We need our own solenoid directional valve in size NG6. It's for builders of presses, clamping rigs and small machine tools, who want to run a cylinder or motor out, stop it and run it back. With the power off it has to go to the middle by itself, with all four ports shut. Think 50,000 a year at a middle price: it must feel solid, but buyers compare quotes.

It bolts to an ISO 4401-03 subplate with four M5 x 50 screws. The valves stand side by side at 50 mm, so keep each within 240 x 50 x 95 mm and 2.2 kg. It sees 315 bar at P, A and B and up to 160 bar in the tank line, on mineral oil up to 70 °C. It must switch 60 L/min, even with a hot coil and the supply 10% low. Shut, I can live with 30 ml/min leaking from one port to the next at 315 bar with 46 mm²/s oil, as loads are held by separate check valves. Supply is 230 V 50 Hz straight from the cabinet, no more than 60 VA once shifted, and it may stay on all day. It should shift and return within 30 ms each, up to 6,000 times an hour. Customers have plugs to EN 175301-803 form A, so ours must match; the cable is 8 to 10 mm with 1.5 mm² cores. IP65, because of coolant. An electrician must be able to change a coil without spilling oil and see at a glance which side is which. With the power out, a fitter must be able to shift the valve with a rod.

We turn, mill, grind, hone and assemble in house. Outside we have the usual suppliers: plastics and rubber moulders, foundries and forges, press shops, platers, heat treaters, coil winders, laser welders, sintering and extrusion firms.

## Design

**What pushes on the spool**

Oil has to be sent two ways and stopped between, so I use a spool with a solenoid at each end and a spring at each end. The first question is whether a solenoid can push it directly. As an edge cracks open with all 315 bar across it, the jet leaves at about √(2 × 31.5 MPa / 870 kg/m³) = 269 m/s. At 60 L/min it pulls the spool shut with about 870 × 0.001 × 269 × cos 69° = 84 N. That is beyond a solenoid that fits a 50 mm pitch. A pilot stage would solve it, but adds a second spool and more drillings. I keep direct drive and reduce the force instead. The spool's end lands carry 30° ramps, whose recoil from the jet to tank offsets the closing pull. The tank edges open last, so most of the pressure drops there.

The spool is 12 mm in diameter and moves 2.8 mm each way. Overlap is 1.0 mm toward P and 1.5 mm toward T, so the edges open 1.8 and 1.3 mm. The smaller opening is π × 12 × 1.3 = 49 mm², more than the 38 mm² of a 7 mm port.

Leakage sets the fit. With 4 µm of radial clearance, a 1.0 mm overlap passes about 9.5 ml/min at 315 bar, and about 2.5 times that, 24 ml/min, if the spool lies against one side. Interchangeable spools would need a wider fit, and leakage grows with its cube. So each spool is ground to match its honed bore. It is 16MnCr5, turned, case-hardened and ground.

Each spring presses a washer on a step in the body, and the spool's shoulders lie between the washers. The middle position therefore doesn't depend on equal springs. Wire of 1.2 mm with five active coils gives 3.9 N/mm: 13.5 N at rest and 24 N shifted.

**Five galleries in one block**

In order the bore needs T, A, P, B, T, with the two T galleries joined. In a steel block, that means turning every groove inside the bore, then cross-drilling and plugging the link. At 50,000 a year a casting wins: grey iron GJL-300 round one shell core that forms galleries and link together. Cast edges can't time a spool, so the edges of A and B are machined.

Galleries 4.5 mm wide at 8.25 mm pitch leave walls of 3.75 mm at the root and 2.75 mm at the machined edges. Taken as a 4 mm cantilever strip under 315 bar, such a wall bends at 31.5 × 4² / 2 / (3.75² / 6) ≈ 110 MPa. This iron's fatigue strength in bending is about 140 MPa without notches, so its life isn't shown. Walls and lobes need a pressure cycling test, and thicker walls if they crack. The port seals push the body off with at most 13.3 kN; four M5 screws of class 10.9 at 8.9 Nm hold about 36 kN.

**Oil inside the solenoid**

A dry solenoid needs a sliding seal round its push pin. At 160 bar, a 5 mm pin would be pushed out with 314 N, which no coil here overcomes. So the armature runs in oil, in a closed tube vented to T, and the pressure balances. This also lets a coil slide off without opening the oil space.

The tube must carry flux to the armature but not past the working gap. A plain non-magnetic tube is simplest, but its 2.25 mm wall would be a second gap nearly as long as the stroke. I weld a 13 mm ring of 316LN between a pole piece and a guide tube, both of magnetic 430. The bore is 17.5 mm and the outside 22 mm. At 160 bar the hoop stress at the bore is 71 MPa. The welds carry 28 MPa along the axis, plus 6.5 MPa from the coil nut. The M20 x 1 thread in the body takes 5.4 kN from the oil, about 27 MPa in shear.

**Alternating current**

A rectifier and a DC coil would survive a stuck spool. But current builds slowly in such a coil, which puts the 30 ms at risk, and a customer's own plug may hold no rectifier. I take plain AC. Its current is high while the gap is open and falls as the armature closes.

With 3,100 turns the peak flux is 230 / (4.44 × 50 × 3,100) = 0.33 mWb, or 1.6 T at the armature's front. Fewer turns would drive the iron further into saturation. The 0.227 mm wire comes to 127 ohms; at an estimated 0.2 A holding, that is 5 W in the copper. I estimate 26 W in all, most of it in the iron.

AC asks for several details. 430 has a high resistivity, which limits eddy currents. The yoke sleeve and its two end plates are all open, so none is a shorted turn. A copper ring in the pole's face delays part of the flux, so that the pull doesn't drop out twice a cycle. High-phosphorus nickel, which isn't magnetic, lies 0.05 mm thick on the armature and breaks the residual magnetism.

The winding sits on a PPS bobbin, and epoxy is transfer-moulded over winding, yoke and blades. The block is 43.8 mm square and clears the subplate by 1.6 mm. A polyamide nut clamps it on the pole's collar, which also earths the valve.

**Plugs, hand pins and water**

The blades follow EN 175301-803 form A. The plug is a polyamide housing with a carrier latched inside, grey on side a and black on side b. Customers' own plugs may look alike, as the coils do. So the nameplate, which fits only one way round, has a large "a" and "b" punched through its ends, where the black body shows through. O-rings seal both ends of each coil, a gasket seals the plug and a rubber grommet grips the cable. Yoke parts, blades, contacts and saddles are stampings, thermoplastic pieces are injection moulded, and springs are coiled to our drawing. O-rings, screws, inserts and gland seals are bought.

A pin through each tube's end lets a rod push the armature. Tank pressure pushes the pin back: sealed at 6 mm, it would do so with 450 N at 160 bar, too much for a hand. So the pin is 3.2 mm thick where it passes its seal, which leaves 16 × 8.04 = 129 N, or about 155 N with the spring. The O-ring lies between a shoulder on the pin and a step in the tube, so no groove weakens the pin, and 155 N loads it with only 19 MPa. It ends 0.5 mm inside the coil nut, safe from knocks.

**Putting it together**

The ring is welded to the guide tube and both are honed. Override pin and armature go in, and the pole closes the tube and is welded. The spool slides into the body, followed by washers, springs and tubes. Then come coils, nuts, plugs, nameplate and, after test, the port O-rings.

**Check against the brief**

- Size: met, 211 x 45 x 84 mm of 240 x 50 x 95.
- Mass: met, 1.99 kg of 2.2, added up piece by piece.
- Middle position with the power off: all ports are shut there, by 1.0 and 1.5 mm of overlap; a sure return on 13.5 N of spring is to be tested.
- Subplate and screws: met, holes and ports follow ISO 4401-03 and the screws reach 8 mm below the body.
- Plug pattern: met in its positions, with the power blades 18 mm apart. The blades are 0.76 mm thick against the standard's 0.8, so their grip in customers' plugs is to be tested.
- 315 and 160 bar: at the 350 and 210 bar that the program sets as loads, the walls see 119 MPa of the iron's 300 MPa tensile strength, and the tube 93 MPa of 430's 205 MPa yield; burst and fatigue to be tested.
- 60 L/min with a hot coil and 10% low supply: to be tested. I estimate 90 L/min with equal flows, but only 65 when extending a 2:1 cylinder. A jet pull just 6 N higher could cut the 90 to 55; the spool's ramps must then be reshaped.
- Leakage: 24 ml/min by calculation at 4 µm with the spool against one side. The limit is reached at 4.3 µm, and the bore's widening under pressure isn't counted. That has to be worked out and the fit or overlap set to suit, and every valve is to be tested.
- 60 VA: estimated 46 VA, to be tested.
- On all day, with oil at 70 °C: coil temperature to be tested, also at the NBR seals that touch the coil.
- 30 ms: estimated 17 to 24 ms each way, to be tested. So is life at 6,000 shifts an hour.
- Cable: met, the grommet is bored 10 mm, closing it on 8 mm takes about 1.5 of the gland nut's last 3 mm, and the saddles take cores of 1.5 mm².
- IP65: to be tested, with cables of 8 and 10 mm.
- Coil change without spilling oil: met, but it needs about 46 mm free beyond the nut.
- Sides told apart: met, with any plug by the nameplate's letters, 11 and 15 mm high, and with our own plugs, each on its side, by colour too.
- Shifting by rod: the pin's 6.1 mm of travel covers idle and stroke, but the force isn't yet shown to suit a hand. It takes about 30 N at 5 bar and 155 N at 160 bar, plus the seal's drag, which is to be tested. So our data sheet must ask for a 3 mm rod with a handle. The pin has no spring of its own, so it can stay 3.3 mm in until tank pressure or the other coil's stroke pushes it back.
- Middle price: not costed.

Two weak spots come with AC. A coil whose armature can't close burns out, and the control must never switch both coils on together. So our data sheet must forbid both at once and call for a slow fuse in the cabinet for each coil, as is usual with AC valves. Its rating has to be found by test, with the armature blocked wide open and part way: it must blow before anything can catch fire, yet bear 6,000 shifts an hour. If no rating does both, the coil needs a thermal cut-out.

design.py (build123d, millimetres) builds the pieces and their assembly, and ends with product, the parts list, where each made piece names the folder of its shop programs. Its other words: bodies: what moves as one, the first standing still; joins: how the copies of a body hold; joints: a tree, each at 0 in the pose drawn; after: joints that move first; stops: copies that meet at the end of a range; followers: pushed along until they touch; springs: their two ends; order: each copy with the way it comes from, and how far; show: about six seconds of the product at work; stands: false if it is held, hung or bolted down; mounted: what a wall, door or bench holds; part_of: the larger machine; yearly: how many are made in a year; spec: the ratings, loads, sizes and flows of such a product. Part 1 of 2:

FILE: design.py
"""NG6 4/3 directional valve, spring-centred with all ports shut, with two wet-pin 230 V 50 Hz solenoids."""
from math import radians, tan

from build123d import *


DRAFT, CHAMFER = 0.6, 0.5
SLOPE = tan(radians(DRAFT))

# Body: the spool lies along x, the mounting face is z = 0
BODY_L, BODY_W, BODY_H, BODY_CHAMFER = 69, 45, 49, 0.4
END = BODY_L / 2
AXIS_Z = 23.5
BOLTS = [(-21.5, 15.5), (19, 16.25), (19, -16.25), (-21.5, -15.5)]  # ISO 4401-03
BOLT_D, COUNTERBORE_D = 5.5, 9.5
COUNTERBORE_DEPTH = 7  # for ISO 4762 M5 x 50
PORTS = {"P": (0, -10.4), "A": (-8.8, 0), "B": (8.7, 0), "T": (0, 10.4)}  # ISO 4401-03
PORT_D, PORT_DEPTHS = 7, {"P": 17, "A": 8, "B": 8, "T": 9}  # A and B end in their cored lobes, well below the other galleries
RECESS_D, RECESS_DEPTH = 12.4, 1.35  # for O-rings 9.25 x 1.78
FIELDS, FIELD_W, FIELD_DEPTH = [(-12.7, 14), (0, AXIS_Z), (12.7, 14)], 10, 1.2
BORE_D, BORE_CHAMFER, STEP_X = 12, 0.3, 23.5
GALLERY_PITCH, GALLERY_D, GALLERY_W = 8.25, 20, 4.5  # T, A, P, B, T
METERING_D, METERING_W = 15, GALLERY_W + 2  # the machined edges of A and B
P_LOBE, WORK_LOBE, T_LOBE, LOBE_R, CORE_R = (-10, 16), (0, 9.2), (5.7, 13.4), 4.2, 2
CHANNEL = [(-16.5, 6.8), (-11, 10.6), (11, 10.6), (16.5, 6.8)]  # joins both T galleries, midway between ports and screw holes
CHANNEL_W, CHANNEL_Z, CHANNEL_H = 5.2, 4.5, 9
POLE_THREAD, POLE_PITCH, POLE_TAP_DEPTH = 20, 1, 9.5  # M20 x 1
SEAL_SEAT_D, SEAL_SEAT_L, SEAL_MOUTH_D, SEAL_LEAD_IN = 20.7, 2.2, 21.7, 30  # for an O-ring 18 x 1.5, which is 21.4 across on its neck
VENT_D, VENT_R, VENT_L = 2.5, 8.1, STEP_X - 2 * GALLERY_PITCH  # from each end chamber to T
NAMEPLATE_L, NAMEPLATE_W, NAMEPLATE_T, NAMEPLATE_R, NAMEPLATE_HOLE_D = 68.5, 44.5, 0.61, 0.5, 2.9
NAMEPLATE_SCREWS = [(11.5, 16.25), (11.5, -16.25)]
LETTER_X, LETTER_W, LETTER_H, LETTER_STROKE, LETTER_BRIDGE = 26, 11, 15, 2.2, 1.2  # "a" and "b", punched through so that the black body shows
SMALL_SCREW, SMALL_PITCH, SMALL_TAP_DEPTH, SMALL_DRILL_DEPTH = 2.5, 0.45, 6, 7.5

# Spool and centring
STROKE = 2.8
PUMP_OVERLAP, TANK_OVERLAP = 1, 1.5  # the tank edge opens last, so that the pressure drops where the ramp offsets the jet's pull
SPOOL_PLAY = 0.008  # each spool is ground to match its honed bore
SPOOL_D, SPOOL_L, NECK_D, NECK_R = BORE_D - SPOOL_PLAY, 59, 7.5, 1.5
LAND_IN, LAND_OUT = GALLERY_PITCH - METERING_W / 2 - PUMP_OVERLAP, GALLERY_PITCH + METERING_W / 2 + TANK_OVERLAP
END_LAND_W, END_LAND_CHAMFER = 4, 0.3  # the end lands bear in the bore over the whole stroke, and carry the washers
RAMP_ANGLE = 30  # the jet to T leaves along this slope, and its recoil offsets the closing pull of both open edges
RAMP_L = (SPOOL_D - NECK_D) / 2 / tan(radians(RAMP_ANGLE))
GROOVE_W, GROOVE_DEPTH = 0.5, 0.3  # pressure-balancing grooves and shoulder reliefs
GROOVES = [(GALLERY_PITCH - 2, SPOOL_D), (GALLERY_PITCH + 2, SPOOL_D), (STEP_X - END_LAND_W / 2, SPOOL_D), (STEP_X + GROOVE_W / 2, NECK_D)]
WASHER_D, WASHER_T = 14.5, STROKE + 0.1  # thick enough to keep the spool's shoulder out of the spring
WASHER_BORE = NECK_D + 0.7  # lets oil into the room that opens between a seated washer and the spool's shoulder
SPRING_D, SPRING_WIRE, SPRING_COILS, SPRING_FREE, SPRING_FITTED = 11.5, 1.2, 5, 17.5, 14
SPRING_X = STEP_X + WASHER_T - END

# Core tube: places are measured outward from the body's end face
TUBE_D, TUBE_BORE, FLOOR_R = 22, 17.5, 0.8
POLE_NOSE, POLE_NECK_D, POLE_END, POLE_FACE = 8.5, 18.4, 18, 21
COLLAR_D, COLLAR_L, COLLAR_FLATS = 27, 4.46, 24  # a hexagon for a deep socket; the yoke plate is clamped on it, which earths the valve
POLE_TIP_D, POLE_TIP_CHAMFER = TUBE_BORE - 0.05, 0.3  # the tip centres the spacer ring and backs its weld
SHADING_D, SHADING_BORE, SHADING_T = 14.8, 11.6, 1.52  # a shorted turn in the pole's face, which keeps the pull up while the current reverses
SHADING_DEPTH, SHADING_PRESS = 1.7, 0.1  # it lies below the face, clear of the armature's blows
WASHER_POCKET_D, WASHER_POCKET_L, SPRING_POCKET_D, PIN_HOLE_D = 15.5, 3.6, 12, 5.5
RING_L = 13
ARMATURE_COAT, ARMATURE_PLAY = 0.05, 0.04  # hard, non-magnetic nickel keeps its iron off the tube's, and is the residual gap on the pole, so that it doesn't stick
ARMATURE_D, ARMATURE_L, OIL_SLOT_W, OIL_SLOT_DEPTH = TUBE_BORE - 2 * ARMATURE_COAT - ARMATURE_PLAY, 24, 2.381, 2.9
ARMATURE_X = POLE_FACE + STROKE
PIN_D, SPIGOT_D, SPIGOT_L, PIN_PRESS, PIN_HOLE_DEPTH = 5, 4, 7, 0.02, 8
PIN_X = SPOOL_L / 2 - END
PIN_L = ARMATURE_X - PIN_X  # to the shoulder, which is pressed home on the armature and so sets the stroke
OVERRIDE_BORE, OVERRIDE_D = 3.25, 3.2  # thin, so that a rod can push it in against 160 bar
OVERRIDE_HEAD_D, OVERRIDE_HEAD_L = 9, 1.5
IDLE = STROKE + 0.5  # the room behind an armature, into which the other solenoid pushes it
OVERRIDE_GROOVE_X, OVERRIDE_GROOVE_D, OVERRIDE_GROOVE_W = 8.5, 6, 2.1  # between the pin's shoulder and a step in the tube, an O-ring 3.1 x 1.6 is squeezed 12%, for little drag
OVERRIDE_SHOULDER_D = 5.7  # loose, so that oil gets past it to the O-ring
OVERRIDE_X = ARMATURE_X + ARMATURE_L + IDLE
DIMPLE_D = 1.6
TUBE_X, TUBE_END, TUBE_NOSE_D = POLE_END + RING_L, 70.5, 12.5
NUT_PITCH, NUT_THREAD_X, TUBE_SHOULDER = 1.5, 57, 66  # M22 x 1.5, all on the solid end
TUBE_L, OVERRIDE_L = TUBE_END - TUBE_X, TUBE_END - OVERRIDE_X
TUBE_FLOOR = OVERRIDE_X + OVERRIDE_HEAD_L - TUBE_X
TUBE_STEP = OVERRIDE_X + OVERRIDE_GROOVE_X + OVERRIDE_GROOVE_W - TUBE_X  # the pin's tip stays beyond it when pushed right in

# Half sections of the turned pieces, as (x, diameter)
POLE_OUTSIDE = [(-POLE_NOSE, POLE_THREAD - 1.4), (-POLE_NOSE + 0.7, POLE_THREAD), (-SEAL_SEAT_L, POLE_THREAD), (-SEAL_SEAT_L, POLE_NECK_D),
                (0, POLE_NECK_D), (0, COLLAR_D), (COLLAR_L - 0.4, COLLAR_D), (COLLAR_L, COLLAR_D - 0.8), (COLLAR_L, TUBE_D), (POLE_END, TUBE_D),
                (POLE_END, POLE_TIP_D), (POLE_FACE - POLE_TIP_CHAMFER, POLE_TIP_D), (POLE_FACE, POLE_TIP_D - 2 * POLE_TIP_CHAMFER)]
POLE_POCKET = [(-POLE_NOSE, WASHER_POCKET_D), (WASHER_POCKET_L - POLE_NOSE, WASHER_POCKET_D), (WASHER_POCKET_L - POLE_NOSE + 2, SPRING_POCKET_D),
               (SPRING_X + SPRING_FITTED, SPRING_POCKET_D), (SPRING_X + SPRING_FITTED, PIN_HOLE_D)]
TUBE_OUTSIDE = [(0, TUBE_D), (TUBE_SHOULDER - TUBE_X - 1, TUBE_D), (TUBE_SHOULDER - TUBE_X, TUBE_D - 2), (TUBE_SHOULDER - TUBE_X, TUBE_NOSE_D),
                (TUBE_L - 0.4, TUBE_NOSE_D), (TUBE_L, TUBE_NOSE_D - 0.8)]
TUBE_INSIDE = [(0, TUBE_BORE), (TUBE_FLOOR, TUBE_BORE), (TUBE_FLOOR, OVERRIDE_GROOVE_D + 0.8),
               (TUBE_FLOOR + 0.4, OVERRIDE_GROOVE_D), (TUBE_STEP, OVERRIDE_GROOVE_D), (TUBE_STEP, OVERRIDE_BORE), (TUBE_L - 0.25, OVERRIDE_BORE), (TUBE_L, OVERRIDE_BORE + 0.5)]
ARMATURE_OUTSIDE = [(0, ARMATURE_D - 2 * CHAMFER), (CHAMFER, ARMATURE_D), (ARMATURE_L - CHAMFER, ARMATURE_D), (ARMATURE_L, ARMATURE_D - 2 * CHAMFER)]

# Coil: x outward from the body's end face, z up from the axis
COIL_L, COIL_W, COIL_R, COIL_DRAFT = 47, 43.8, 1.5, 0.5
COIL_GAP = 0.2  # the resin stands off the body, so that the yoke plate takes the nut's thrust
COIL_BORE, COVER_BORE = TUBE_D + 0.2, TUBE_D + 0.8
SEAT_X, SEAT_W, SEAT_Z = 16.5, 30, 31.5
LABEL_Y, LABEL_W, LABEL_H, LABEL_DEPTH = 16.7, 4.4, 26, 0.3
COIL_SEAL_D, FACE_SEAL_DEPTH = 32.6, 1.55  # for an O-ring 28 x 2
BLADE_W, BLADE_T, BLADE_PITCH, BLADE_H = 6.3, 0.76, 18, 11.5  # EN 175301-803 form A, from the strip nearest to its 0.8
PLATE_T, YOKE_COVER = 2.66, 1.6
YOKE_T, YOKE_BORE, YOKE_OPENING = 2.28, 35.8, 92  # the opening, in degrees, lets leads and blades out
EAR_W, EAR_Z = 9, 26
SLIT_W, SLIT_TURN = 3, 30  # plate and washer are slit in the yoke's opening, so that neither is a shorted turn
BOBBIN_X = SEAT_X - BLADE_PITCH / 2 - BLADE_T / 2
YOKE_X, YOKE_END = BOBBIN_X - PLATE_T, COIL_L - YOKE_COVER
BOBBIN_END = YOKE_END - PLATE_T
BARREL_D, BARREL_R = 24.2, 0.5  # 24 nested layers build 5.3 and their insulating wrap 0.3; the turns cross in the yoke's opening
LEAD_FLANGE, END_FLANGE, FLANGE_TAPER = 1.4, 0.9, 0.15
WINDING_X, WINDING_END = BOBBIN_X + LEAD_FLANGE, BOBBIN_END - END_FLANGE
LUG_W, LUG_L, LUG_Z, LUG_H = 4.4, LEAD_FLANGE + PLATE_T, 19.5, 5.6
TANG_Z, TANG_H = LUG_Z + 1.3, 3
LEAD_Z, LEAD_W, LEAD_DEPTH, LEAD_L = 8.6, 1, 0.6, 4  # grooves in the flange lead the wire's ends past the layers to the tangs
BLADE_L, TANG_L = SEAT_Z + BLADE_H - TANG_Z, SEAT_X - WINDING_X + LUG_L
BLADE_OUTLINE = [(BLADE_W / 2, 0), (BLADE_W / 2, BLADE_L - 1), (BLADE_W / 2 - 0.6, BLADE_L), (0.6 - BLADE_W / 2, BLADE_L), (-BLADE_W / 2, BLADE_L - 1), (-BLADE_W / 2, 0)]
POWER_OUTLINE = [*BLADE_OUTLINE[:-1], (-BLADE_W / 2, TANG_H), (-TANG_L, TANG_H), (-TANG_L, 0)]
VOLTS, HERTZ, TURNS, WIRE_D = 230, 50, 3100, 0.227  # AWG 31, 127 ohms cold
AMPS, WATTS = 0.2, 26  # holding, 46 VA; it draws 0.5 A until the armature has closed
PLUG_SCREW, PLUG_SCREW_L, INSERT_L = 3, 30, 6

# Coil nut
NUT_D, NUT_L, NUT_TIP_D, NUT_CONE_L, NUT_HOLE_D = 30, 24, 24, 5, 13
NUT_COLLAR_L, NUT_RIBS, NUT_RIB_DEPTH = 6.5, 64, 0.5
NUT_DEPTH, NUT_SEAL_LEG = 21, 2.8  # the chamfer presses an O-ring 22 x 2 on both coil and tube

# Plug, EN 175301-803 form A: z up from the housing's rim, the cable leaves along x
GASKET_W, GASKET_H = 29.8, 5
GASKET_T, GASKET_SQUEEZE = 1.8, 0.3
PLUG_Z = SEAT_Z + GASKET_T - GASKET_SQUEEZE
PLUG_W, PLUG_H, PLUG_R, PLUG_EDGE_R = 27.5, 27.5, 2.2, 1.2
PLUG_WALL, BOSS_D = 1.6, 6.4
SCREW_WELL_D, WELL_Z, SCREW_HOLE_D, SCREW_WASHER_T = 7.2, PLUG_H - 3.7, 3.3, 0.5
PANEL_W, PANEL_H, PANEL_Z, PANEL_DEPTH = 18, 14.5, 16.5, 0.4
PANEL_RIBS = [(-5.2, 15), (-3.2, 11), (3.2, 11), (5.2, 15)]  # height from the panel's middle, length
TAG_W, TAG_H = 9.5, 7.5
ENTRY_Z, ENTRY_D, ENTRY_X = 15.5, 22, 29
GLAND_THREAD, GLAND_PITCH, GLAND_THREAD_DEPTH = 18.6, 1.41, 10.5  # Pg 11
GLAND_X, GLAND_SHANK_L, GLAND_HEAD_L, GLAND_CORNERS, GLAND_BORE = 22, 10, 4.5, 22, 12.6
GLAND_NECK_D, GLAND_NECK_L, GLAND_CORNER_R, GLAND_HOLLOW_R, GLAND_HOLLOW_DEPTH = 17, 3, 0.5, 7, 0.5
GREY_GLAND_TURN = 8
GROMMET_D, GROMMET_BORE, GROMMET_X, GLAND_WASHER_T = 16.8, 10, 14, 0.8
CARRIER_W, CARRIER_H, CARRIER_FLOOR, CARRIER_ROOF, CARRIER_WALL = 24, 14.5, 1.6, 2, 1.2
POCKET_W, BLADE_SLOT, CONTACT_W, CONTACT_Y, CONTACT_PRESS, BARB = 7, 1.4, 5.2, 8.2, 0.08, 0.3
FUNNEL = 0.6  # at the slots' mouths
BARRIER_BORE, BARRIER_T, BARRIER_H = BOSS_D + 0.5, 0.9, 3  # a collar and two ribs part the live terminals from the plug's screw and from earth
LATCH_W, LATCH_T, LATCH_Z, LATCH_CATCH = 5, 1.1, 9.8, 0.45  # an arm of the carrier clicks over the lower edge of the cable's hole, so the housing needs no window
LATCH_X, LATCH_TAPER = CARRIER_W / 2 - 0.2, 4  # the arm widens toward its root by this angle a side
LATCH_ROOT_W = LATCH_W + 2 * (LATCH_Z - CARRIER_FLOOR) * tan(radians(LATCH_TAPER))
PRY_X, PRY_W, PRY_DEPTH = 7.5, 3.5, 1.2  # a notch for a screwdriver
SADDLE_T, SADDLE_R, SADDLE_L, SADDLE_LIP, SADDLE_HOLE_D = 0.61, 0.4, 5.2, 1.4, 2.7  # its lips keep a core of 1.5 mm2 beside the screw
CONTACT_T, FORK_X, TAB_END, TERMINAL_X, TERMINAL_COLLAR = 0.76, -2.5, 4.4, 1.5, 0.8
FORK_Z, FORK_ROOT, FORK_SLIT, FORK_GRIP, PRONG_W = 2, 11, 1.2, 0.56, 0.8  # the prongs close on the blade
CHIMNEY_W = 2 * (CONTACT_Y - CONTACT_W / 2 - CARRIER_WALL)
SHOULDER_Z, TAB_Z = CARRIER_H - CARRIER_ROOF - 0.15, CARRIER_H + TERMINAL_COLLAR + CONTACT_T


def half_section(points):
    """The face between (x, diameter) points, to revolve about x."""
    return Face(Wire.make_polygon([(x, d / 2) for x, d in points]))


def drilled(depth, d, start=0):
    """The half section of a drilled hole that runs along x."""
    return half_section([(start, 0), (start, d), (start + depth, d), (start + depth + 0.3 * d, 0)])


def circle_at(part, x, d):
    """The circular edge about x that lies at this corner of a half section."""
    return min(part.edges().filter_by(GeomType.CIRCLE), key=lambda edge: abs(edge.arc_center.X - x) + abs(2 * edge.radius - d))


def make_gallery(lobe):
    """A ring round the bore, drawn out to a lobe toward its port."""
    with BuildPart() as gallery:
        with BuildSketch(Plane.YZ) as outline:
            with Locations((0, AXIS_Z)):
                Circle(GALLERY_D / 2)
            SlotArc(Edge.make_line((0, AXIS_Z), lobe), 2 * LOBE_R)
            fillet(outline.vertices().filter_by(lambda v: abs((Vector(v) - Vector(0, AXIS_Z)).length - GALLERY_D / 2) < 1e-3 and v.Y < AXIS_Z - 1), CORE_R)
        extrude(amount=GALLERY_W / 2, both=True)
        fillet(gallery.faces().filter_by(Axis.X).edges(), CORE_R)
    return gallery.part


def make_oil_ways():
    """The room that the sand core leaves: five galleries, and the channel that joins the outer two."""
    galleries = [Pos(k * GALLERY_PITCH) * make_gallery(lobe) for k, lobe in enumerate([T_LOBE, WORK_LOBE, P_LOBE, WORK_LOBE, T_LOBE], -2)]
    with BuildPart() as ways:
        with BuildSketch(Plane.XY.offset(CHANNEL_Z)):
            with BuildLine(mode=Mode.PRIVATE) as path:
                FilletPolyline(*CHANNEL, radius=CHANNEL_W)
            SlotArc(path.wire(), CHANNEL_W)
        extrude(amount=CHANNEL_H)
        fillet(ways.faces().filter_by(Axis.Z).edges(), CORE_R)
        add(galleries)
    return ways.part


def make_fields():
    """The three sunk fields on the front that mark the ports."""
    with BuildPart() as fields:
        with BuildSketch(Plane.XZ.offset(BODY_W / 2)):
            with Locations(FIELDS):
                RectangleRounded(FIELD_W, FIELD_W, 1)
        extrude(amount=-FIELD_DEPTH, taper=25)
    return fields.part


def make_body():
    ways, fields = make_oil_ways(), make_fields()
    lead_in = (SEAL_MOUTH_D - SEAL_SEAT_D) / 2 / tan(radians(SEAL_LEAD_IN))
    chamber = half_section([(STEP_X - BORE_CHAMFER, 0), (STEP_X - BORE_CHAMFER, BORE_D), (STEP_X, BORE_D + 2 * BORE_CHAMFER), (STEP_X, POLE_THREAD - POLE_PITCH),
                            (END - POLE_TAP_DEPTH, POLE_THREAD - POLE_PITCH), (END - POLE_TAP_DEPTH, POLE_THREAD), (END - SEAL_SEAT_L, POLE_THREAD),
                            (END - SEAL_SEAT_L, SEAL_SEAT_D), (END - lead_in, SEAL_SEAT_D), (END, SEAL_MOUTH_D), (END, 0)])
    with BuildPart() as body:
        Box(BODY_L, BODY_W, BODY_H, align=(Align.CENTER, Align.CENTER, Align.MIN))
        chamfer(body.faces().filter_by(Axis.X).edges(), BODY_CHAMFER)
        add([ways, fields], mode=Mode.SUBTRACT)
        with Locations(Location((0, 0, AXIS_Z), (0, 90, 0))):
            Cylinder(BORE_D / 2, BODY_L, mode=Mode.SUBTRACT)
            with Locations((0, 0, -GALLERY_PITCH), (0, 0, GALLERY_PITCH)):
                Cylinder(METERING_D / 2, METERING_W, mode=Mode.SUBTRACT)
            with Locations((-VENT_R, 0, VENT_L / 2 - STEP_X), (-VENT_R, 0, STEP_X - VENT_L / 2)):
                Cylinder(VENT_D / 2, VENT_L, mode=Mode.SUBTRACT)
        for turn in (0, 180):
            revolve(Location((0, 0, AXIS_Z), (0, 0, turn)) * chamber, Axis((0, 0, AXIS_Z), (1, 0, 0)), mode=Mode.SUBTRACT)
        for name, (x, y) in PORTS.items():
            revolve(Location((x, y, 0), (0, -90, 0)) * drilled(PORT_DEPTHS[name], PORT_D), Axis((x, y, 0), (0, 0, 1)), mode=Mode.SUBTRACT)
        with Locations(*PORTS.values()):
            Hole(RECESS_D / 2, RECESS_DEPTH)
        with Locations(Pos(Z=BODY_H)):
            with Locations(BOLTS):
                CounterBoreHole(BOLT_D / 2, COUNTERBORE_D / 2, COUNTERBORE_DEPTH)
            with Locations(NAMEPLATE_SCREWS):
                CounterBoreHole((SMALL_SCREW - SMALL_PITCH) / 2, SMALL_SCREW / 2, SMALL_TAP_DEPTH, SMALL_DRILL_DEPTH)
    return body.part


def make_letter(stem):
    """The room of a stencil letter: a stem to the left of an open bowl, with bridges that hold the bowl's middle."""
    with BuildPart() as letter:
        with BuildSketch():
            Circle(LETTER_W / 2)
            Circle(LETTER_W / 2 - LETTER_STROKE, mode=Mode.SUBTRACT)
            with Locations((-LETTER_W / 2, 0)):
                Rectangle(2 * (LETTER_STROKE + LETTER_BRIDGE), LETTER_W, mode=Mode.SUBTRACT)
            with Locations((-LETTER_W / 2, -LETTER_W / 2)):
                Rectangle(LETTER_STROKE, stem, align=Align.MIN)
        extrude(amount=2 * NAMEPLATE_T, both=True)
    return letter.part


def make_nameplate():
    letters = [Location((-LETTER_X, 0, 0), (0, 0, 180)) * make_letter(LETTER_W), Pos(LETTER_X) * make_letter(LETTER_H)]  # a is a short b, turned round
    with BuildPart() as plate:
        with BuildSketch():
            RectangleRounded(NAMEPLATE_L, NAMEPLATE_W, NAMEPLATE_R)
            with Locations(BOLTS):
                Circle(COUNTERBORE_D / 2, mode=Mode.SUBTRACT)
            with Locations(NAMEPLATE_SCREWS):
                Circle(NAMEPLATE_HOLE_D / 2, mode=Mode.SUBTRACT)
        extrude(amount=NAMEPLATE_T)
        add(letters, mode=Mode.SUBTRACT)
    return plate.part


def make_spool():
    ramp_foot = STEP_X - END_LAND_W - RAMP_L
    with BuildPart() as spool:
        with BuildSketch() as section:
            add(half_section([(0, 0), (0, NECK_D), (LAND_IN, NECK_D), (LAND_IN, SPOOL_D), (LAND_OUT, SPOOL_D), (LAND_OUT, NECK_D), (ramp_foot, NECK_D),
                              (STEP_X - END_LAND_W, SPOOL_D), (STEP_X - END_LAND_CHAMFER, SPOOL_D), (STEP_X, SPOOL_D - 2 * END_LAND_CHAMFER), (STEP_X, NECK_D),
                              (SPOOL_L / 2 - CHAMFER, NECK_D), (SPOOL_L / 2, NECK_D - 2 * CHAMFER), (SPOOL_L / 2, 0)]))
            fillet([section.vertices().sort_by_distance((x, NECK_D / 2))[0] for x in (LAND_IN, LAND_OUT, ramp_foot)], NECK_R)
            with Locations([(x, d / 2 - GROOVE_DEPTH) for x, d in GROOVES]):
                Rectangle(GROOVE_W, 1, align=(Align.CENTER, Align.MIN), mode=Mode.SUBTRACT)
        revolve(axis=Axis.X)
        mirror(about=Plane.YZ)
    return spool.part


def make_ring_of(d, bore, length):
    """A plain ring on z = 0: washers, springs, seals and inserts."""
    with BuildPart() as ring:
        with BuildSketch():
            Circle(d / 2)
            Circle(bore / 2, mode=Mode.SUBTRACT)
        extrude(amount=length)
    return ring.part


def make_centring_washer():
    return make_ring_of(WASHER_D, WASHER_BORE, WASHER_T)


def make_centring_spring():
    return make_ring_of(SPRING_D, SPRING_D - 2 * SPRING_WIRE, SPRING_FITTED)


def make_shading_ring():
    return make_ring_of(SHADING_D + SHADING_PRESS, SHADING_BORE + SHADING_PRESS, SHADING_T)


def make_pole():
    with BuildPart() as pole:
        revolve(half_section([*POLE_OUTSIDE, (POLE_FACE, PIN_HOLE_D), *POLE_POCKET[::-1]]), Axis.X)
        with BuildSketch(Plane.YZ.offset(POLE_FACE)):
            Circle(SHADING_D / 2)
            Circle(SHADING_BORE / 2, mode=Mode.SUBTRACT)
        extrude(amount=-SHADING_DEPTH, mode=Mode.SUBTRACT)
        with BuildSketch(Plane.YZ):
            Circle(COLLAR_D)
            RegularPolygon(COLLAR_FLATS / 2, 6, major_radius=False, rotation=30, mode=Mode.SUBTRACT)
        extrude(amount=COLLAR_L, mode=Mode.SUBTRACT)
    return pole.part


def make_spacer_ring():
    return make_ring_of(TUBE_D, TUBE_BORE, RING_L)


def make_guide_tube():
    with BuildPart() as tube:
        revolve(half_section(TUBE_OUTSIDE + TUBE_INSIDE[::-1]), Axis.X)
        fillet(circle_at(tube, TUBE_FLOOR, TUBE_BORE), FLOOR_R)
    return tube.part


def make_armature():
    with BuildPart() as armature:
        revolve(half_section([(0, 0), *ARMATURE_OUTSIDE, (ARMATURE_L, 0)]), Axis.X)
        revolve(drilled(PIN_HOLE_DEPTH, SPIGOT_D), Axis.X, mode=Mode.SUBTRACT)
        with Locations((ARMATURE_L / 2, 0, ARMATURE_D / 2), (ARMATURE_L / 2, 0, -ARMATURE_D / 2)):
            Box(ARMATURE_L, OIL_SLOT_W, 2 * OIL_SLOT_DEPTH, mode=Mode.SUBTRACT)
    return armature.part


def make_push_pin():
    with BuildPart() as pin:
        with BuildSketch():
            Rectangle(PIN_L, PIN_D / 2, align=Align.MIN)
            Rectangle(PIN_L + SPIGOT_L, (SPIGOT_D + PIN_PRESS) / 2, align=Align.MIN)
        revolve(axis=Axis.X)
        chamfer([circle_at(pin, 0, PIN_D), circle_at(pin, PIN_L + SPIGOT_L, SPIGOT_D)], CHAMFER)
    return pin.part


def make_override_pin():
    with BuildPart() as pin:
        with BuildSketch():
            Rectangle(OVERRIDE_HEAD_L, OVERRIDE_HEAD_D / 2, align=Align.MIN)
            Rectangle(OVERRIDE_GROOVE_X, OVERRIDE_SHOULDER_D / 2, align=Align.MIN)
            Rectangle(OVERRIDE_L, OVERRIDE_D / 2, align=Align.MIN)
        revolve(axis=Axis.X)
        chamfer(pin.edges().sort_by(Axis.X)[-1], 0.3)
        revolve(half_section([(OVERRIDE_L, 0), (OVERRIDE_L, DIMPLE_D), (OVERRIDE_L - DIMPLE_D / 2, 0)]), Axis.X, mode=Mode.SUBTRACT)
    return pin.part


def make_leads(top):
    """The wire's two ends, which rise in grooves of the flange and are wrapped round the tangs."""
    floor = WINDING_X - LEAD_DEPTH
    with BuildPart() as leads:
        with BuildSketch(Plane.XZ.offset((BLADE_PITCH + BLADE_T) / 2)):
            Polygon((floor + SLOPE * (LUG_Z + LUG_H - LEAD_Z), LEAD_Z), (WINDING_X + LEAD_DEPTH, LEAD_Z), (WINDING_X + LEAD_DEPTH, TANG_Z),
                    (WINDING_X + LEAD_L, TANG_Z), (WINDING_X + LEAD_L, top), (floor + SLOPE * (LUG_Z + LUG_H - top), top), align=None)
        extrude(amount=LEAD_W)
        mirror(about=Plane.XZ)
    return leads.part


def winding_section():
    """The half section between the bobbin's flanges, with its two rounded roots."""
    with BuildSketch() as section:
        add(half_section([(WINDING_X + FLANGE_TAPER, BARREL_D), (WINDING_END - FLANGE_TAPER, BARREL_D), (WINDING_END, YOKE_BORE), (WINDING_X, YOKE_BORE)]))
        fillet(section.vertices().group_by(Axis.Y)[0], BARREL_R)
    return section.face()


def make_bobbin():
    flare, grooves, room = SLOPE * (BOBBIN_END - BOBBIN_X), make_leads(LUG_Z + LUG_H), winding_section()
    with BuildPart() as bobbin:
        revolve(half_section([(BOBBIN_X, COIL_BORE + flare), (BOBBIN_X, YOKE_BORE), (BOBBIN_END, YOKE_BORE),
                              (BOBBIN_END, COIL_BORE + flare), ((BOBBIN_X + BOBBIN_END) / 2, COIL_BORE)]), Axis.X)
        revolve(room, Axis.X, mode=Mode.SUBTRACT)
        for x, turn in ((YOKE_X, SLIT_TURN), (BOBBIN_END, 0)):  # keys, which set the slits of plate and washer and keep the resin out of the bore
            with BuildSketch(Plane.YZ.offset(x)):
                Circle(BARREL_D / 2)
                Circle((COIL_BORE + flare) / 2, mode=Mode.SUBTRACT)
                Rectangle(SLIT_W, BARREL_D, rotation=turn, align=(Align.CENTER, Align.MIN), mode=Mode.INTERSECT)
            extrude(amount=PLATE_T)
        sides = [(-BLADE_PITCH / 2, 0), (BLADE_PITCH / 2, 0)]
        with BuildSketch(Plane.YZ.offset(BOBBIN_X)):
            with Locations(sides), Locations((0, BARREL_D / 2)):
                Trapezoid(LUG_W + 0.3, LUG_Z + LUG_H - BARREL_D / 2, 90 - DRAFT, align=(Align.CENTER, Align.MIN))
        extrude(amount=LEAD_FLANGE)
        with BuildSketch(Plane.YZ.offset(BOBBIN_X)):
            with Locations(sides), Locations((0, LUG_Z)):
                Rectangle(LUG_W, LUG_H, align=(Align.CENTER, Align.MIN))
        extrude(amount=-PLATE_T)
        with BuildSketch(Plane.YZ.offset(BOBBIN_X)):
            with Locations(sides), Locations((0, TANG_Z)):
                Rectangle(BLADE_T, TANG_H, align=(Align.CENTER, Align.MIN))
        extrude(amount=LUG_L, both=True, mode=Mode.SUBTRACT)
        add(grooves, mode=Mode.SUBTRACT)
    return bobbin.part


def make_winding():
    """The room that the wire, its wrap and the resin that soaks them fill."""
    leads, room = make_leads(TANG_Z + TANG_H), winding_section()
    with BuildPart() as winding:
        revolve(room, Axis.X)
        add(leads)
    return winding.part


def make_yoke():
    """An open sleeve that carries the flux from the plate to the washer."""
    side = YOKE_BORE * tan(radians(YOKE_OPENING / 2))
    with BuildPart() as yoke:
        with BuildSketch(Plane.YZ.offset(YOKE_X)):
            Circle(YOKE_BORE / 2 + YOKE_T)
            Circle(YOKE_BORE / 2, mode=Mode.SUBTRACT)
            Polygon((0, 0), (side, YOKE_BORE), (-side, YOKE_BORE), align=None, mode=Mode.SUBTRACT)
        extrude(amount=YOKE_END - YOKE_X)
    return yoke.part


def make_yoke_plate():
    with BuildPart() as plate:
        with BuildSketch(Plane.YZ.offset(YOKE_X)):
            Circle(YOKE_BORE / 2)
            Rectangle(EAR_W, EAR_Z, align=(Align.CENTER, Align.MIN))
            Circle(COIL_BORE / 2, mode=Mode.SUBTRACT)
            Rectangle(SLIT_W, YOKE_BORE, rotation=SLIT_TURN, align=(Align.CENTER, Align.MIN), mode=Mode.SUBTRACT)
        extrude(amount=PLATE_T)
    return plate.part


def make_yoke_washer():
    with BuildPart() as washer:
        with BuildSketch():
            Circle(YOKE_BORE / 2)
            Circle(COIL_BORE / 2, mode=Mode.SUBTRACT)
            Rectangle(SLIT_W, YOKE_BORE, align=(Align.CENTER, Align.MIN), mode=Mode.SUBTRACT)
        extrude(amount=PLATE_T)
    return washer.part


def make_blade(outline):
    """Flat on z = 0, with its tip toward +y."""
    with BuildPart() as blade:
        with BuildSketch():
            Polygon(*outline, align=None)
        extrude(amount=BLADE_T)
    return blade.part


def make_earth_blade():
    return make_blade(BLADE_OUTLINE)


def make_power_blade():
    return make_blade(POWER_OUTLINE)


POWER_BLADES = [Location((SEAT_X, (s * BLADE_PITCH + BLADE_T) / 2, TANG_Z), (90, 0, 0)) for s in (-1, 1)]
EARTH_BLADE = Plane.YZ.offset(BOBBIN_X).location * Pos(Y=TANG_Z)
INSERT = Pos(SEAT_X, 0, SEAT_Z)
YOKE_WASHER = Plane.YZ.offset(BOBBIN_END).location


def make_threaded_insert():
    return make_ring_of(PLUG_SCREW + 1, PLUG_SCREW, -INSERT_L)


def coil_inserts():
    """All that the case is moulded over."""
    return [make_bobbin(), make_winding(), make_yoke(), make_yoke_plate(), YOKE_WASHER * make_yoke_washer(),
            *[place * make_power_blade() for place in POWER_BLADES], EARTH_BLADE * make_earth_blade(), INSERT * make_threaded_insert()]


def make_coil_block():
    """The coil's outside form, with the bore that the mould's mandrel keeps free."""
    with BuildPart() as case:
        with BuildSketch(Plane.YZ.offset(COIL_L)):
            RectangleRounded(COIL_W, COIL_W, COIL_R)
        extrude(amount=COIL_GAP - COIL_L, taper=COIL_DRAFT)
        fillet(case.faces().sort_by(Axis.X)[0].edges(), 0.9)
        with BuildSketch(Plane.XY.offset(SEAT_Z)):
            with Locations((SEAT_X, 0)):
                Rectangle(SEAT_W, SEAT_W)
        extrude(amount=YOKE_BORE / 2 - SEAT_Z, taper=-DRAFT)
        with BuildSketch(Plane.YZ.offset(COIL_L)):
            with GridLocations(2 * LABEL_Y, 0, 2, 1):
                RectangleRounded(LABEL_W, LABEL_H, 0.5)
        extrude(amount=-LABEL_DEPTH, mode=Mode.SUBTRACT)
        revolve(half_section([(0, 0), (0, COIL_SEAL_D), (FACE_SEAL_DEPTH, COIL_SEAL_D), (FACE_SEAL_DEPTH, COLLAR_D + 0.6), (YOKE_X, COLLAR_D + 0.4),
                              (YOKE_X, 0)]), Axis.X, mode=Mode.SUBTRACT)
        with Locations(Plane.YZ.offset(COIL_L)):
            CounterBoreHole(COIL_BORE / 2, COVER_BORE / 2, YOKE_COVER)
        with Locations(INSERT):
            Hole(PLUG_SCREW / 2, INSERT_L)
    return case.part


def make_coil_case():
    block, inserts = make_coil_block(), coil_inserts()
    with BuildPart() as case:
        add(block)
        revolve(half_section([(YOKE_X, 0), (YOKE_X, BARREL_D), (YOKE_END, BARREL_D), (YOKE_END, 0)]), Axis.X, mode=Mode.SUBTRACT)
        add(inserts, mode=Mode.SUBTRACT)
    return case.part


def make_coil_nut():
    cone_x = NUT_L - NUT_CONE_L
    with BuildPart() as nut:
        revolve(half_section([(0, NUT_D + SLOPE * cone_x), (cone_x, NUT_D - SLOPE * cone_x), (NUT_L, NUT_TIP_D), (NUT_L, NUT_HOLE_D),
                              (NUT_DEPTH, NUT_HOLE_D), (NUT_DEPTH, TUBE_D), (NUT_THREAD_X - COIL_L, TUBE_D), (NUT_THREAD_X - COIL_L, TUBE_D + 0.3),
                              (NUT_SEAL_LEG - 0.25, TUBE_D + 0.5), (0, TUBE_D + 2 * NUT_SEAL_LEG)]), Axis.X)
        fillet([face.outer_wire().edge() for face in nut.faces().filter_by(Axis.X).sort_by(Axis.X)[-2:]], 1)
        with BuildPart(mode=Mode.PRIVATE) as groove:
            with BuildSketch(Plane(Plane.YZ.offset(NUT_COLLAR_L).location * Pos(Y=NUT_D / 2 - NUT_RIB_DEPTH) * Rot(X=2 * DRAFT))):
                Rectangle(2, 2, rotation=45, align=Align.MIN)
            extrude(amount=NUT_L)
        add([Rot(X=k * 360 / NUT_RIBS) * groove.part for k in range(NUT_RIBS)], mode=Mode.SUBTRACT)
    return nut.part


def make_plug_housing():
    with BuildPart() as housing:
        with BuildSketch():
            RectangleRounded(PLUG_W, PLUG_W, PLUG_R)
        extrude(amount=PLUG_H, taper=DRAFT)
        fillet(housing.faces().sort_by(Axis.Z)[-1].edges(), PLUG_EDGE_R)
        with BuildSketch(Plane.YZ.offset(PLUG_W / 2 - PLUG_WALL)):
            with Locations((0, ENTRY_Z)):
                Circle(ENTRY_D / 2 + 0.1)
        extrude(amount=ENTRY_X - PLUG_W / 2 + PLUG_WALL, taper=DRAFT)
        fillet(housing.faces().sort_by(Axis.X)[-1].edges(), 0.8)
        with BuildSketch():
            RectangleRounded(PLUG_W - 2 * PLUG_WALL, PLUG_W - 2 * PLUG_WALL, 0.8)
        extrude(amount=PLUG_H - PLUG_WALL, taper=DRAFT, mode=Mode.SUBTRACT)
        fillet(housing.faces().filter_by(Axis.Z).sort_by(Axis.Z)[1].edges(), 0.4)
        with BuildSketch(Plane.XZ):
            Polygon((0, CARRIER_H), (BOSS_D / 2, CARRIER_H), (BOSS_D / 2 + 0.2, WELL_Z - PLUG_WALL), (SCREW_WELL_D / 2 + PLUG_WALL - 0.1, WELL_Z - PLUG_WALL),
                    (SCREW_WELL_D / 2 + PLUG_WALL, PLUG_H - 1), (0, PLUG_H - 1), align=None)
        revolve(axis=Axis.Z)
        for d, z in ((SCREW_HOLE_D, CARRIER_H), (SCREW_WELL_D, WELL_Z)):
            with BuildSketch(Plane.XY.offset(z)):
                Circle(d / 2)
            extrude(amount=PLUG_H - z, taper=-DRAFT, mode=Mode.SUBTRACT)
        thread_x = ENTRY_X - GLAND_THREAD_DEPTH
        revolve(Pos(Z=ENTRY_Z) * half_section([(BOSS_D + 3, 0), (BOSS_D + 3, GLAND_BORE), (GROMMET_X, GLAND_BORE), (GROMMET_X, GROMMET_D + 0.1), (thread_x, GROMMET_D + 0.3),
                                               (thread_x, GLAND_THREAD), (ENTRY_X, GLAND_THREAD), (ENTRY_X, 0)]), Axis((0, 0, ENTRY_Z), (1, 0, 0)), mode=Mode.SUBTRACT)
        for turn in (0, 180):
            side = Plane(Rot(Z=turn) * Location((0, -PLUG_W / 2, 0), (90 - DRAFT, 0, 0)))
            with BuildSketch(side):
                with Locations((0, PANEL_Z)):
                    RectangleRounded(PANEL_W, PANEL_H, 1.5)
                    for z, length in PANEL_RIBS:
                        with Locations((0, z)):
                            SlotOverall(length, 0.8, mode=Mode.SUBTRACT)
                with Locations((0, (TAG_H + GASKET_H - GASKET_T) / 2)):
                    Rectangle(TAG_W, TAG_H - GASKET_H + GASKET_T)
            extrude(amount=PANEL_DEPTH, both=True, mode=Mode.SUBTRACT)
    return housing.part


def make_gland_nut():
    """A hexagon with a shallow hollow along each flat, a neck and the thread."""
    neck_x, flank = GLAND_SHANK_L - GLAND_NECK_L, (GLAND_THREAD - GLAND_NECK_D) / 2
    with BuildPart() as nut:
        with BuildSketch(Plane.YZ.offset(GLAND_SHANK_L)) as head:
            hexagon = RegularPolygon(GLAND_CORNERS / 2, 6)
            fillet(head.vertices(), GLAND_CORNER_R)
            with PolarLocations(hexagon.apothem - GLAND_HOLLOW_DEPTH + GLAND_HOLLOW_R, 6, 30):
                Circle(GLAND_HOLLOW_R, mode=Mode.SUBTRACT)
        extrude(amount=GLAND_HEAD_L, taper=DRAFT)
        revolve(half_section([(0, 0), (0, GLAND_NECK_D), (flank, GLAND_THREAD), (neck_x - flank, GLAND_THREAD), (neck_x, GLAND_NECK_D),
                              (GLAND_SHANK_L, GLAND_NECK_D), (GLAND_SHANK_L, 0)]), Axis.X)
        length = GLAND_SHANK_L + GLAND_HEAD_L
        revolve(half_section([(0, 0), (0, GLAND_BORE + 2 * SLOPE * length), (length, GLAND_BORE), (length, 0)]), Axis.X, mode=Mode.SUBTRACT)
    return nut.part


CONTACT_TURNS = [Rot(Z=turn) for turn in (0, 90, 180)]  # pole 1, earth, pole 2


def make_latch():
    """The carrier's tapered arm, with its barb toward +x."""
    back, tip = LATCH_X - LATCH_T, PLUG_W / 2 - PLUG_WALL - SLOPE * LATCH_Z + LATCH_CATCH
    with BuildPart() as latch:
        with BuildSketch(Plane.XZ):
            Polygon((back - 0.5, CARRIER_FLOOR), (LATCH_X, CARRIER_FLOOR), (LATCH_X + SLOPE * LATCH_Z, LATCH_Z), (tip, LATCH_Z), (tip, LATCH_Z + 0.3),
                    (LATCH_X, LATCH_Z + 1.5), (back + 0.3, LATCH_Z + 1.5), (back, CARRIER_FLOOR + 0.5), align=None)
        extrude(amount=LATCH_ROOT_W, both=True)
        with BuildSketch(Plane.YZ):
            with Locations((0, CARRIER_FLOOR)):
                Trapezoid(LATCH_ROOT_W, CARRIER_H, 90 - LATCH_TAPER, align=(Align.CENTER, Align.MIN))
        extrude(amount=CARRIER_W, mode=Mode.INTERSECT)
    return latch.part


def make_contact_carrier():
    tower_w, latch = POCKET_W + 2 * CARRIER_WALL, make_latch()
    with BuildPart() as carrier:
        with BuildSketch():
            RectangleRounded(CARRIER_W, CARRIER_W, 1)
            with Locations((PRY_X, CARRIER_W / 2)):
                Rectangle(PRY_W, 2 * PRY_DEPTH, mode=Mode.SUBTRACT)
            with Locations((LATCH_X, 0)):
                Rectangle(LATCH_T, LATCH_ROOT_W, align=(Align.MIN, Align.CENTER), mode=Mode.SUBTRACT)
        extrude(amount=CARRIER_FLOOR)
        with BuildSketch(Plane.XY.offset(CARRIER_FLOOR)):
            Rectangle(CHIMNEY_W + 2 * CARRIER_WALL, CHIMNEY_W + 2 * CARRIER_WALL)
            with Locations(CONTACT_TURNS):
                Rectangle(tower_w, CARRIER_W / 2, align=(Align.CENTER, Align.MIN))
        extrude(amount=CARRIER_H - CARRIER_FLOOR, taper=DRAFT)
        with BuildSketch(Plane.XY.offset(CARRIER_H)):
            Circle(BARRIER_BORE / 2 + BARRIER_T)
            with Locations(CONTACT_TURNS[:2]), Locations((-BARRIER_BORE / 2, 0)):
                Rectangle(BARRIER_T, CONTACT_Y + CONTACT_W / 2, align=(Align.CENTER, Align.MIN))
            Circle(BARRIER_BORE / 2, mode=Mode.SUBTRACT)
        extrude(amount=BARRIER_H, taper=DRAFT)
        add(latch)
        with BuildSketch():
            with Locations(CONTACT_TURNS), Locations((0, BLADE_PITCH / 2)):
                Rectangle(POCKET_W + 2 * FUNNEL, BLADE_SLOT + 2 * FUNNEL)
        extrude(amount=FUNNEL + 0.1, taper=45, mode=Mode.SUBTRACT)
        with BuildSketch():
            RectangleRounded(CHIMNEY_W, CHIMNEY_W, 1)
            with Locations(CONTACT_TURNS):
                with Locations((0, BLADE_PITCH / 2)):
                    Rectangle(POCKET_W, BLADE_SLOT)
                with Locations((FORK_X + CONTACT_T / 2, CONTACT_Y)):
                    Rectangle(CONTACT_T + 0.5, CONTACT_W + 0.3)
        extrude(amount=CARRIER_H - CARRIER_ROOF, taper=DRAFT, mode=Mode.SUBTRACT)
        with BuildSketch(Plane.XY.offset(CARRIER_H)):
            Circle(SCREW_HOLE_D / 2)
            with Locations(CONTACT_TURNS), Locations((FORK_X + CONTACT_T / 2, CONTACT_Y + BARB / 2)):
                Rectangle(CONTACT_T - CONTACT_PRESS / 2, CONTACT_W - BARB - CONTACT_PRESS)
        extrude(amount=-CARRIER_ROOF, mode=Mode.SUBTRACT)
        with Locations(CONTACT_TURNS), Locations((TERMINAL_X, CONTACT_Y, CARRIER_H)):
            Hole(SMALL_SCREW / 2 + 0.1, CARRIER_ROOF + 1)
    return carrier.part


def fork_outline():
    """The contact's fork as (y, z) points, from one shoulder round the prongs to the other."""
    prong = [(FORK_SLIT / 2 + PRONG_W, FORK_ROOT - 1), (FORK_SLIT / 2 + PRONG_W, FORK_Z), (FORK_SLIT / 2 + 0.1, FORK_Z),
             (FORK_GRIP / 2, FORK_Z + 1), (FORK_GRIP / 2, FORK_Z + 1.6), (FORK_SLIT / 2, FORK_Z + 2.6), (FORK_SLIT / 2, FORK_ROOT)]
    return [(CONTACT_Y - CONTACT_W / 2, SHOULDER_Z), *[(BLADE_PITCH / 2 - dy, z) for dy, z in prong],
            *[(BLADE_PITCH / 2 + dy, z) for dy, z in prong[::-1]], (CONTACT_Y + CONTACT_W / 2, SHOULDER_Z)]


def make_contact():
    """A fork that grips the blade, a barb that catches under the carrier's roof, and a tab with a tapped collar for the wire's screw."""
    with BuildPart() as contact:
        with BuildSketch(Plane.XZ.offset(-CONTACT_Y)) as section:
            Polygon((FORK_X, SHOULDER_Z), (FORK_X + CONTACT_T, SHOULDER_Z), (FORK_X + CONTACT_T, TAB_Z - CONTACT_T),
                    (TAB_END, TAB_Z - CONTACT_T), (TAB_END, TAB_Z), (FORK_X, TAB_Z), align=None)
            fillet(section.vertices().sort_by_distance((FORK_X + CONTACT_T, TAB_Z - CONTACT_T))[0], CONTACT_T)
            fillet(section.vertices().sort_by_distance((FORK_X, TAB_Z))[0], 2 * CONTACT_T)
        extrude(amount=CONTACT_W / 2, both=True)
        with BuildSketch(Plane.YZ.offset(FORK_X)):
            Polygon(*fork_outline(), align=None)
        extrude(amount=CONTACT_T, dir=(1, 0, 0))
        with Locations((FORK_X, CONTACT_Y - CONTACT_W / 2, SHOULDER_Z)):
            Box(CONTACT_T, BARB, CARRIER_H - SHOULDER_Z, align=Align.MIN, mode=Mode.SUBTRACT)
        with Locations((TERMINAL_X, CONTACT_Y, CARRIER_H)):
            Cylinder((SMALL_SCREW + CONTACT_T) / 2, TERMINAL_COLLAR, align=(Align.CENTER, Align.CENTER, Align.MIN))
            Hole(SMALL_SCREW / 2)
    return contact.part


def make_saddle():
    """The clamp plate under a terminal screw, with a lip down each side of the contact's tab."""
    inside = CONTACT_W + 2 * SADDLE_R
    with BuildPart() as saddle:
        with BuildSketch(Plane.YZ):
            with Locations((0, -SADDLE_LIP)):
                RectangleRounded(inside + 2 * SADDLE_T, 2 * (SADDLE_LIP + SADDLE_T), SADDLE_R + SADDLE_T)
                RectangleRounded(inside, 2 * SADDLE_LIP, SADDLE_R, mode=Mode.SUBTRACT)
                Rectangle(2 * inside, inside, align=(Align.CENTER, Align.MAX), mode=Mode.SUBTRACT)
        extrude(amount=SADDLE_L / 2, both=True)
        Hole(SADDLE_HOLE_D / 2)
    return saddle.part


def make_plug_gasket():
    with BuildPart() as gasket:
        with BuildSketch():
            RectangleRounded(GASKET_W, GASKET_W, PLUG_R + 1)
        extrude(amount=GASKET_H)
        with BuildSketch(Plane.XY.offset(GASKET_T)):
            RectangleRounded(PLUG_W, PLUG_W, PLUG_R)
        extrude(amount=GASKET_H, mode=Mode.SUBTRACT)
        Hole(SCREW_HOLE_D / 2)
        with Locations(CONTACT_TURNS), Locations((0, BLADE_PITCH / 2)):
            Box(BLADE_W + 0.4, BLADE_SLOT, GASKET_H, mode=Mode.SUBTRACT)
    return gasket.part


def make_o_ring(bore, cord):
    with BuildPart() as ring:
        Torus((bore + cord) / 2, cord / 2)
    return ring.part


def make_pan_screw(d, length, head_d, head_h):
    """ISO 7045, with its cross recess."""
    with BuildPart() as screw:
        Cylinder(head_d / 2, head_h, align=(Align.CENTER, Align.CENTER, Align.MIN))
        fillet(screw.edges().sort_by(Axis.Z)[-1], head_h / 3)
        Cylinder(d / 2, length, align=(Align.CENTER, Align.CENTER, Align.MAX))
        with Locations((0, 0, head_h)), Locations(Rot(Z=0), Rot(Z=90)):
            Box(d, d / 5, head_h, mode=Mode.SUBTRACT)
    return screw.part

ENDS = [Location((-END, 0, AXIS_Z), (0, 0, 180)), Location((END, 0, AXIS_Z))]  # sides a and b
PLUGS = [end * Pos(SEAT_X, 0, PLUG_Z) for end in ENDS]
TERMINALS = [plug * turn * Pos(TERMINAL_X, CONTACT_Y, TAB_Z) for plug in PLUGS for turn in CONTACT_TURNS]
ALONG_X = Rot(Y=90)

if __name__ == "__main__":
    washer, spring, shading_ring = make_centring_washer(), make_centring_spring(), make_shading_ring()
    pole, ring, tube = make_pole(), make_spacer_ring(), make_guide_tube()
    armature, push_pin, override = make_armature(), make_push_pin(), make_override_pin()
    bobbin, winding, yoke, yoke_plate = make_bobbin(), make_winding(), make_yoke(), make_yoke_plate()
    power_blade, earth_blade, case, coil_nut = make_power_blade(), make_earth_blade(), make_coil_case(), make_coil_nut()
    housing, gland_nut, carrier, contact, gasket = make_plug_housing(), make_gland_nut(), make_contact_carrier(), make_contact(), make_plug_gasket()
    assembly = Compound(children=[
        Location() * make_body(),  # Body-1
        Pos(Z=BODY_H) * make_nameplate(),  # Nameplate-1
        *[Pos(x, y, BODY_H + NAMEPLATE_T) * make_pan_screw(SMALL_SCREW, 5, 5, 2.1) for x, y in NAMEPLATE_SCREWS],  # Nameplate screw
        *[Pos(x, y, 1.78 / 2) * make_o_ring(9.25, 1.78) for x, y in PORTS.values()],  # Port O-ring
        Pos(Z=AXIS_Z) * make_spool(),  # Spool-1
        *[end * Pos(STEP_X - END) * ALONG_X * washer for end in ENDS],  # Centring washer
        *[end * Pos(SPRING_X) * ALONG_X * spring for end in ENDS],  # Centring spring
        *[end * pole for end in ENDS],  # Pole piece
        *[end * Pos(-SEAL_SEAT_L / 2) * ALONG_X * make_o_ring(18, 1.5) for end in ENDS],  # Tube O-ring
        *[end * Pos(POLE_END) * ALONG_X * ring for end in ENDS],  # Spacer ring
        *[end * Pos(TUBE_X) * tube for end in ENDS],  # Guide tube
        *[end * Pos(POLE_FACE - SHADING_DEPTH) * ALONG_X * shading_ring for end in ENDS],  # Shading ring
        *[end * Pos(ARMATURE_X) * armature for end in ENDS],  # Armature
        *[end * Pos(PIN_X) * push_pin for end in ENDS],  # Push pin
        *[end * Pos(OVERRIDE_X) * override for end in ENDS],  # Override pin
        *[end * Pos(OVERRIDE_X + OVERRIDE_GROOVE_X + OVERRIDE_GROOVE_W / 2) * ALONG_X * make_o_ring(3.1, 1.6) for end in ENDS],  # Override O-ring
        *[end * bobbin for end in ENDS],  # Bobbin
        *[end * winding for end in ENDS],  # Winding
        *[end * yoke for end in ENDS],  # Yoke
        *[end * yoke_plate for end in ENDS],  # Yoke plate
        *[end * YOKE_WASHER * make_yoke_washer() for end in ENDS],  # Yoke washer
        *[end * place * power_blade for end in ENDS for place in POWER_BLADES],  # Power blade
        *[end * EARTH_BLADE * earth_blade for end in ENDS],  # Earth blade
        *[end * INSERT * make_threaded_insert() for end in ENDS],  # Threaded insert
        *[end * case for end in ENDS],  # Coil case
        *[end * Pos(FACE_SEAL_DEPTH / 2) * ALONG_X * make_o_ring(28, 2) for end in ENDS],  # Coil O-ring
        *[end * Pos(COIL_L + FACE_SEAL_DEPTH / 2) * ALONG_X * make_o_ring(22, 2) for end in ENDS],  # Nut O-ring
        *[end * Pos(COIL_L) * coil_nut for end in ENDS],  # Coil nut
        *[end * INSERT * gasket for end in ENDS],  # Plug gasket
        *[plug * carrier for plug in PLUGS],  # Contact carrier
        *[plug * turn * contact for plug in PLUGS for turn in CONTACT_TURNS],  # Contact
        *[place * make_saddle() for place in TERMINALS],  # Terminal saddle
        *[place * Pos(Z=SADDLE_T) * make_pan_screw(SMALL_SCREW, 4, 5, 2.1) for place in TERMINALS],  # Terminal screw
        PLUGS[0] * housing,  # Grey plug housing-1
        PLUGS[1] * housing,  # Black plug housing-1
        *[plug * Pos(GROMMET_X, 0, ENTRY_Z) * ALONG_X * make_ring_of(GROMMET_D, GROMMET_BORE, GLAND_X - GLAND_WASHER_T - GROMMET_X) for plug in PLUGS],  # Grommet
        *[plug * Pos(GLAND_X - GLAND_WASHER_T, 0, ENTRY_Z) * ALONG_X * make_ring_of(GROMMET_D, GLAND_BORE, GLAND_WASHER_T) for plug in PLUGS],  # Gland washer
        PLUGS[0] * Pos(GLAND_X, 0, ENTRY_Z) * Rot(X=GREY_GLAND_TURN) * gland_nut,  # Grey gland nut-1
        PLUGS[1] * Pos(GLAND_X, 0, ENTRY_Z) * gland_nut,  # Black gland nut-1
        *[plug * Pos(Z=WELL_Z) * make_ring_of(7, 3.2, SCREW_WASHER_T) for plug in PLUGS],  # Sealing washer
        *[plug * Pos(Z=WELL_Z + SCREW_WASHER_T) * make_pan_screw(PLUG_SCREW, PLUG_SCREW_L, 5.6, 2.4) for plug in PLUGS],  # Plug screw
    ])


def made(folder, material, finish, **more):
    return {"folder": folder, "material": material, "finish": finish, **more}


def thread(male, d, pitch, x0, x1, z=0):
    return {"male": male, "d": d, "pitch": pitch, "from": [x0, 0, z], "to": [x1, 0, z]}


def o_ring(size):
    return {"bought": f"ORING {size}", "material": "rubber NBR"}


def shifted(x):
    """The spool at x, with a push pin against each end."""
    return {"spool": x, "armature a": -x, "armature b": x}


def flow(inlet, outlet, bar, x):
    return {"of": "mineral oil", "bar": bar, "in": [*PORTS[inlet], 3], "out": [*PORTS[outlet], 3], "open": shifted(x), "shut": shifted(0),
            "bore": 6}


BLACK, GREY = "#2b2b2e plastic", "#a9a8b0 plastic"
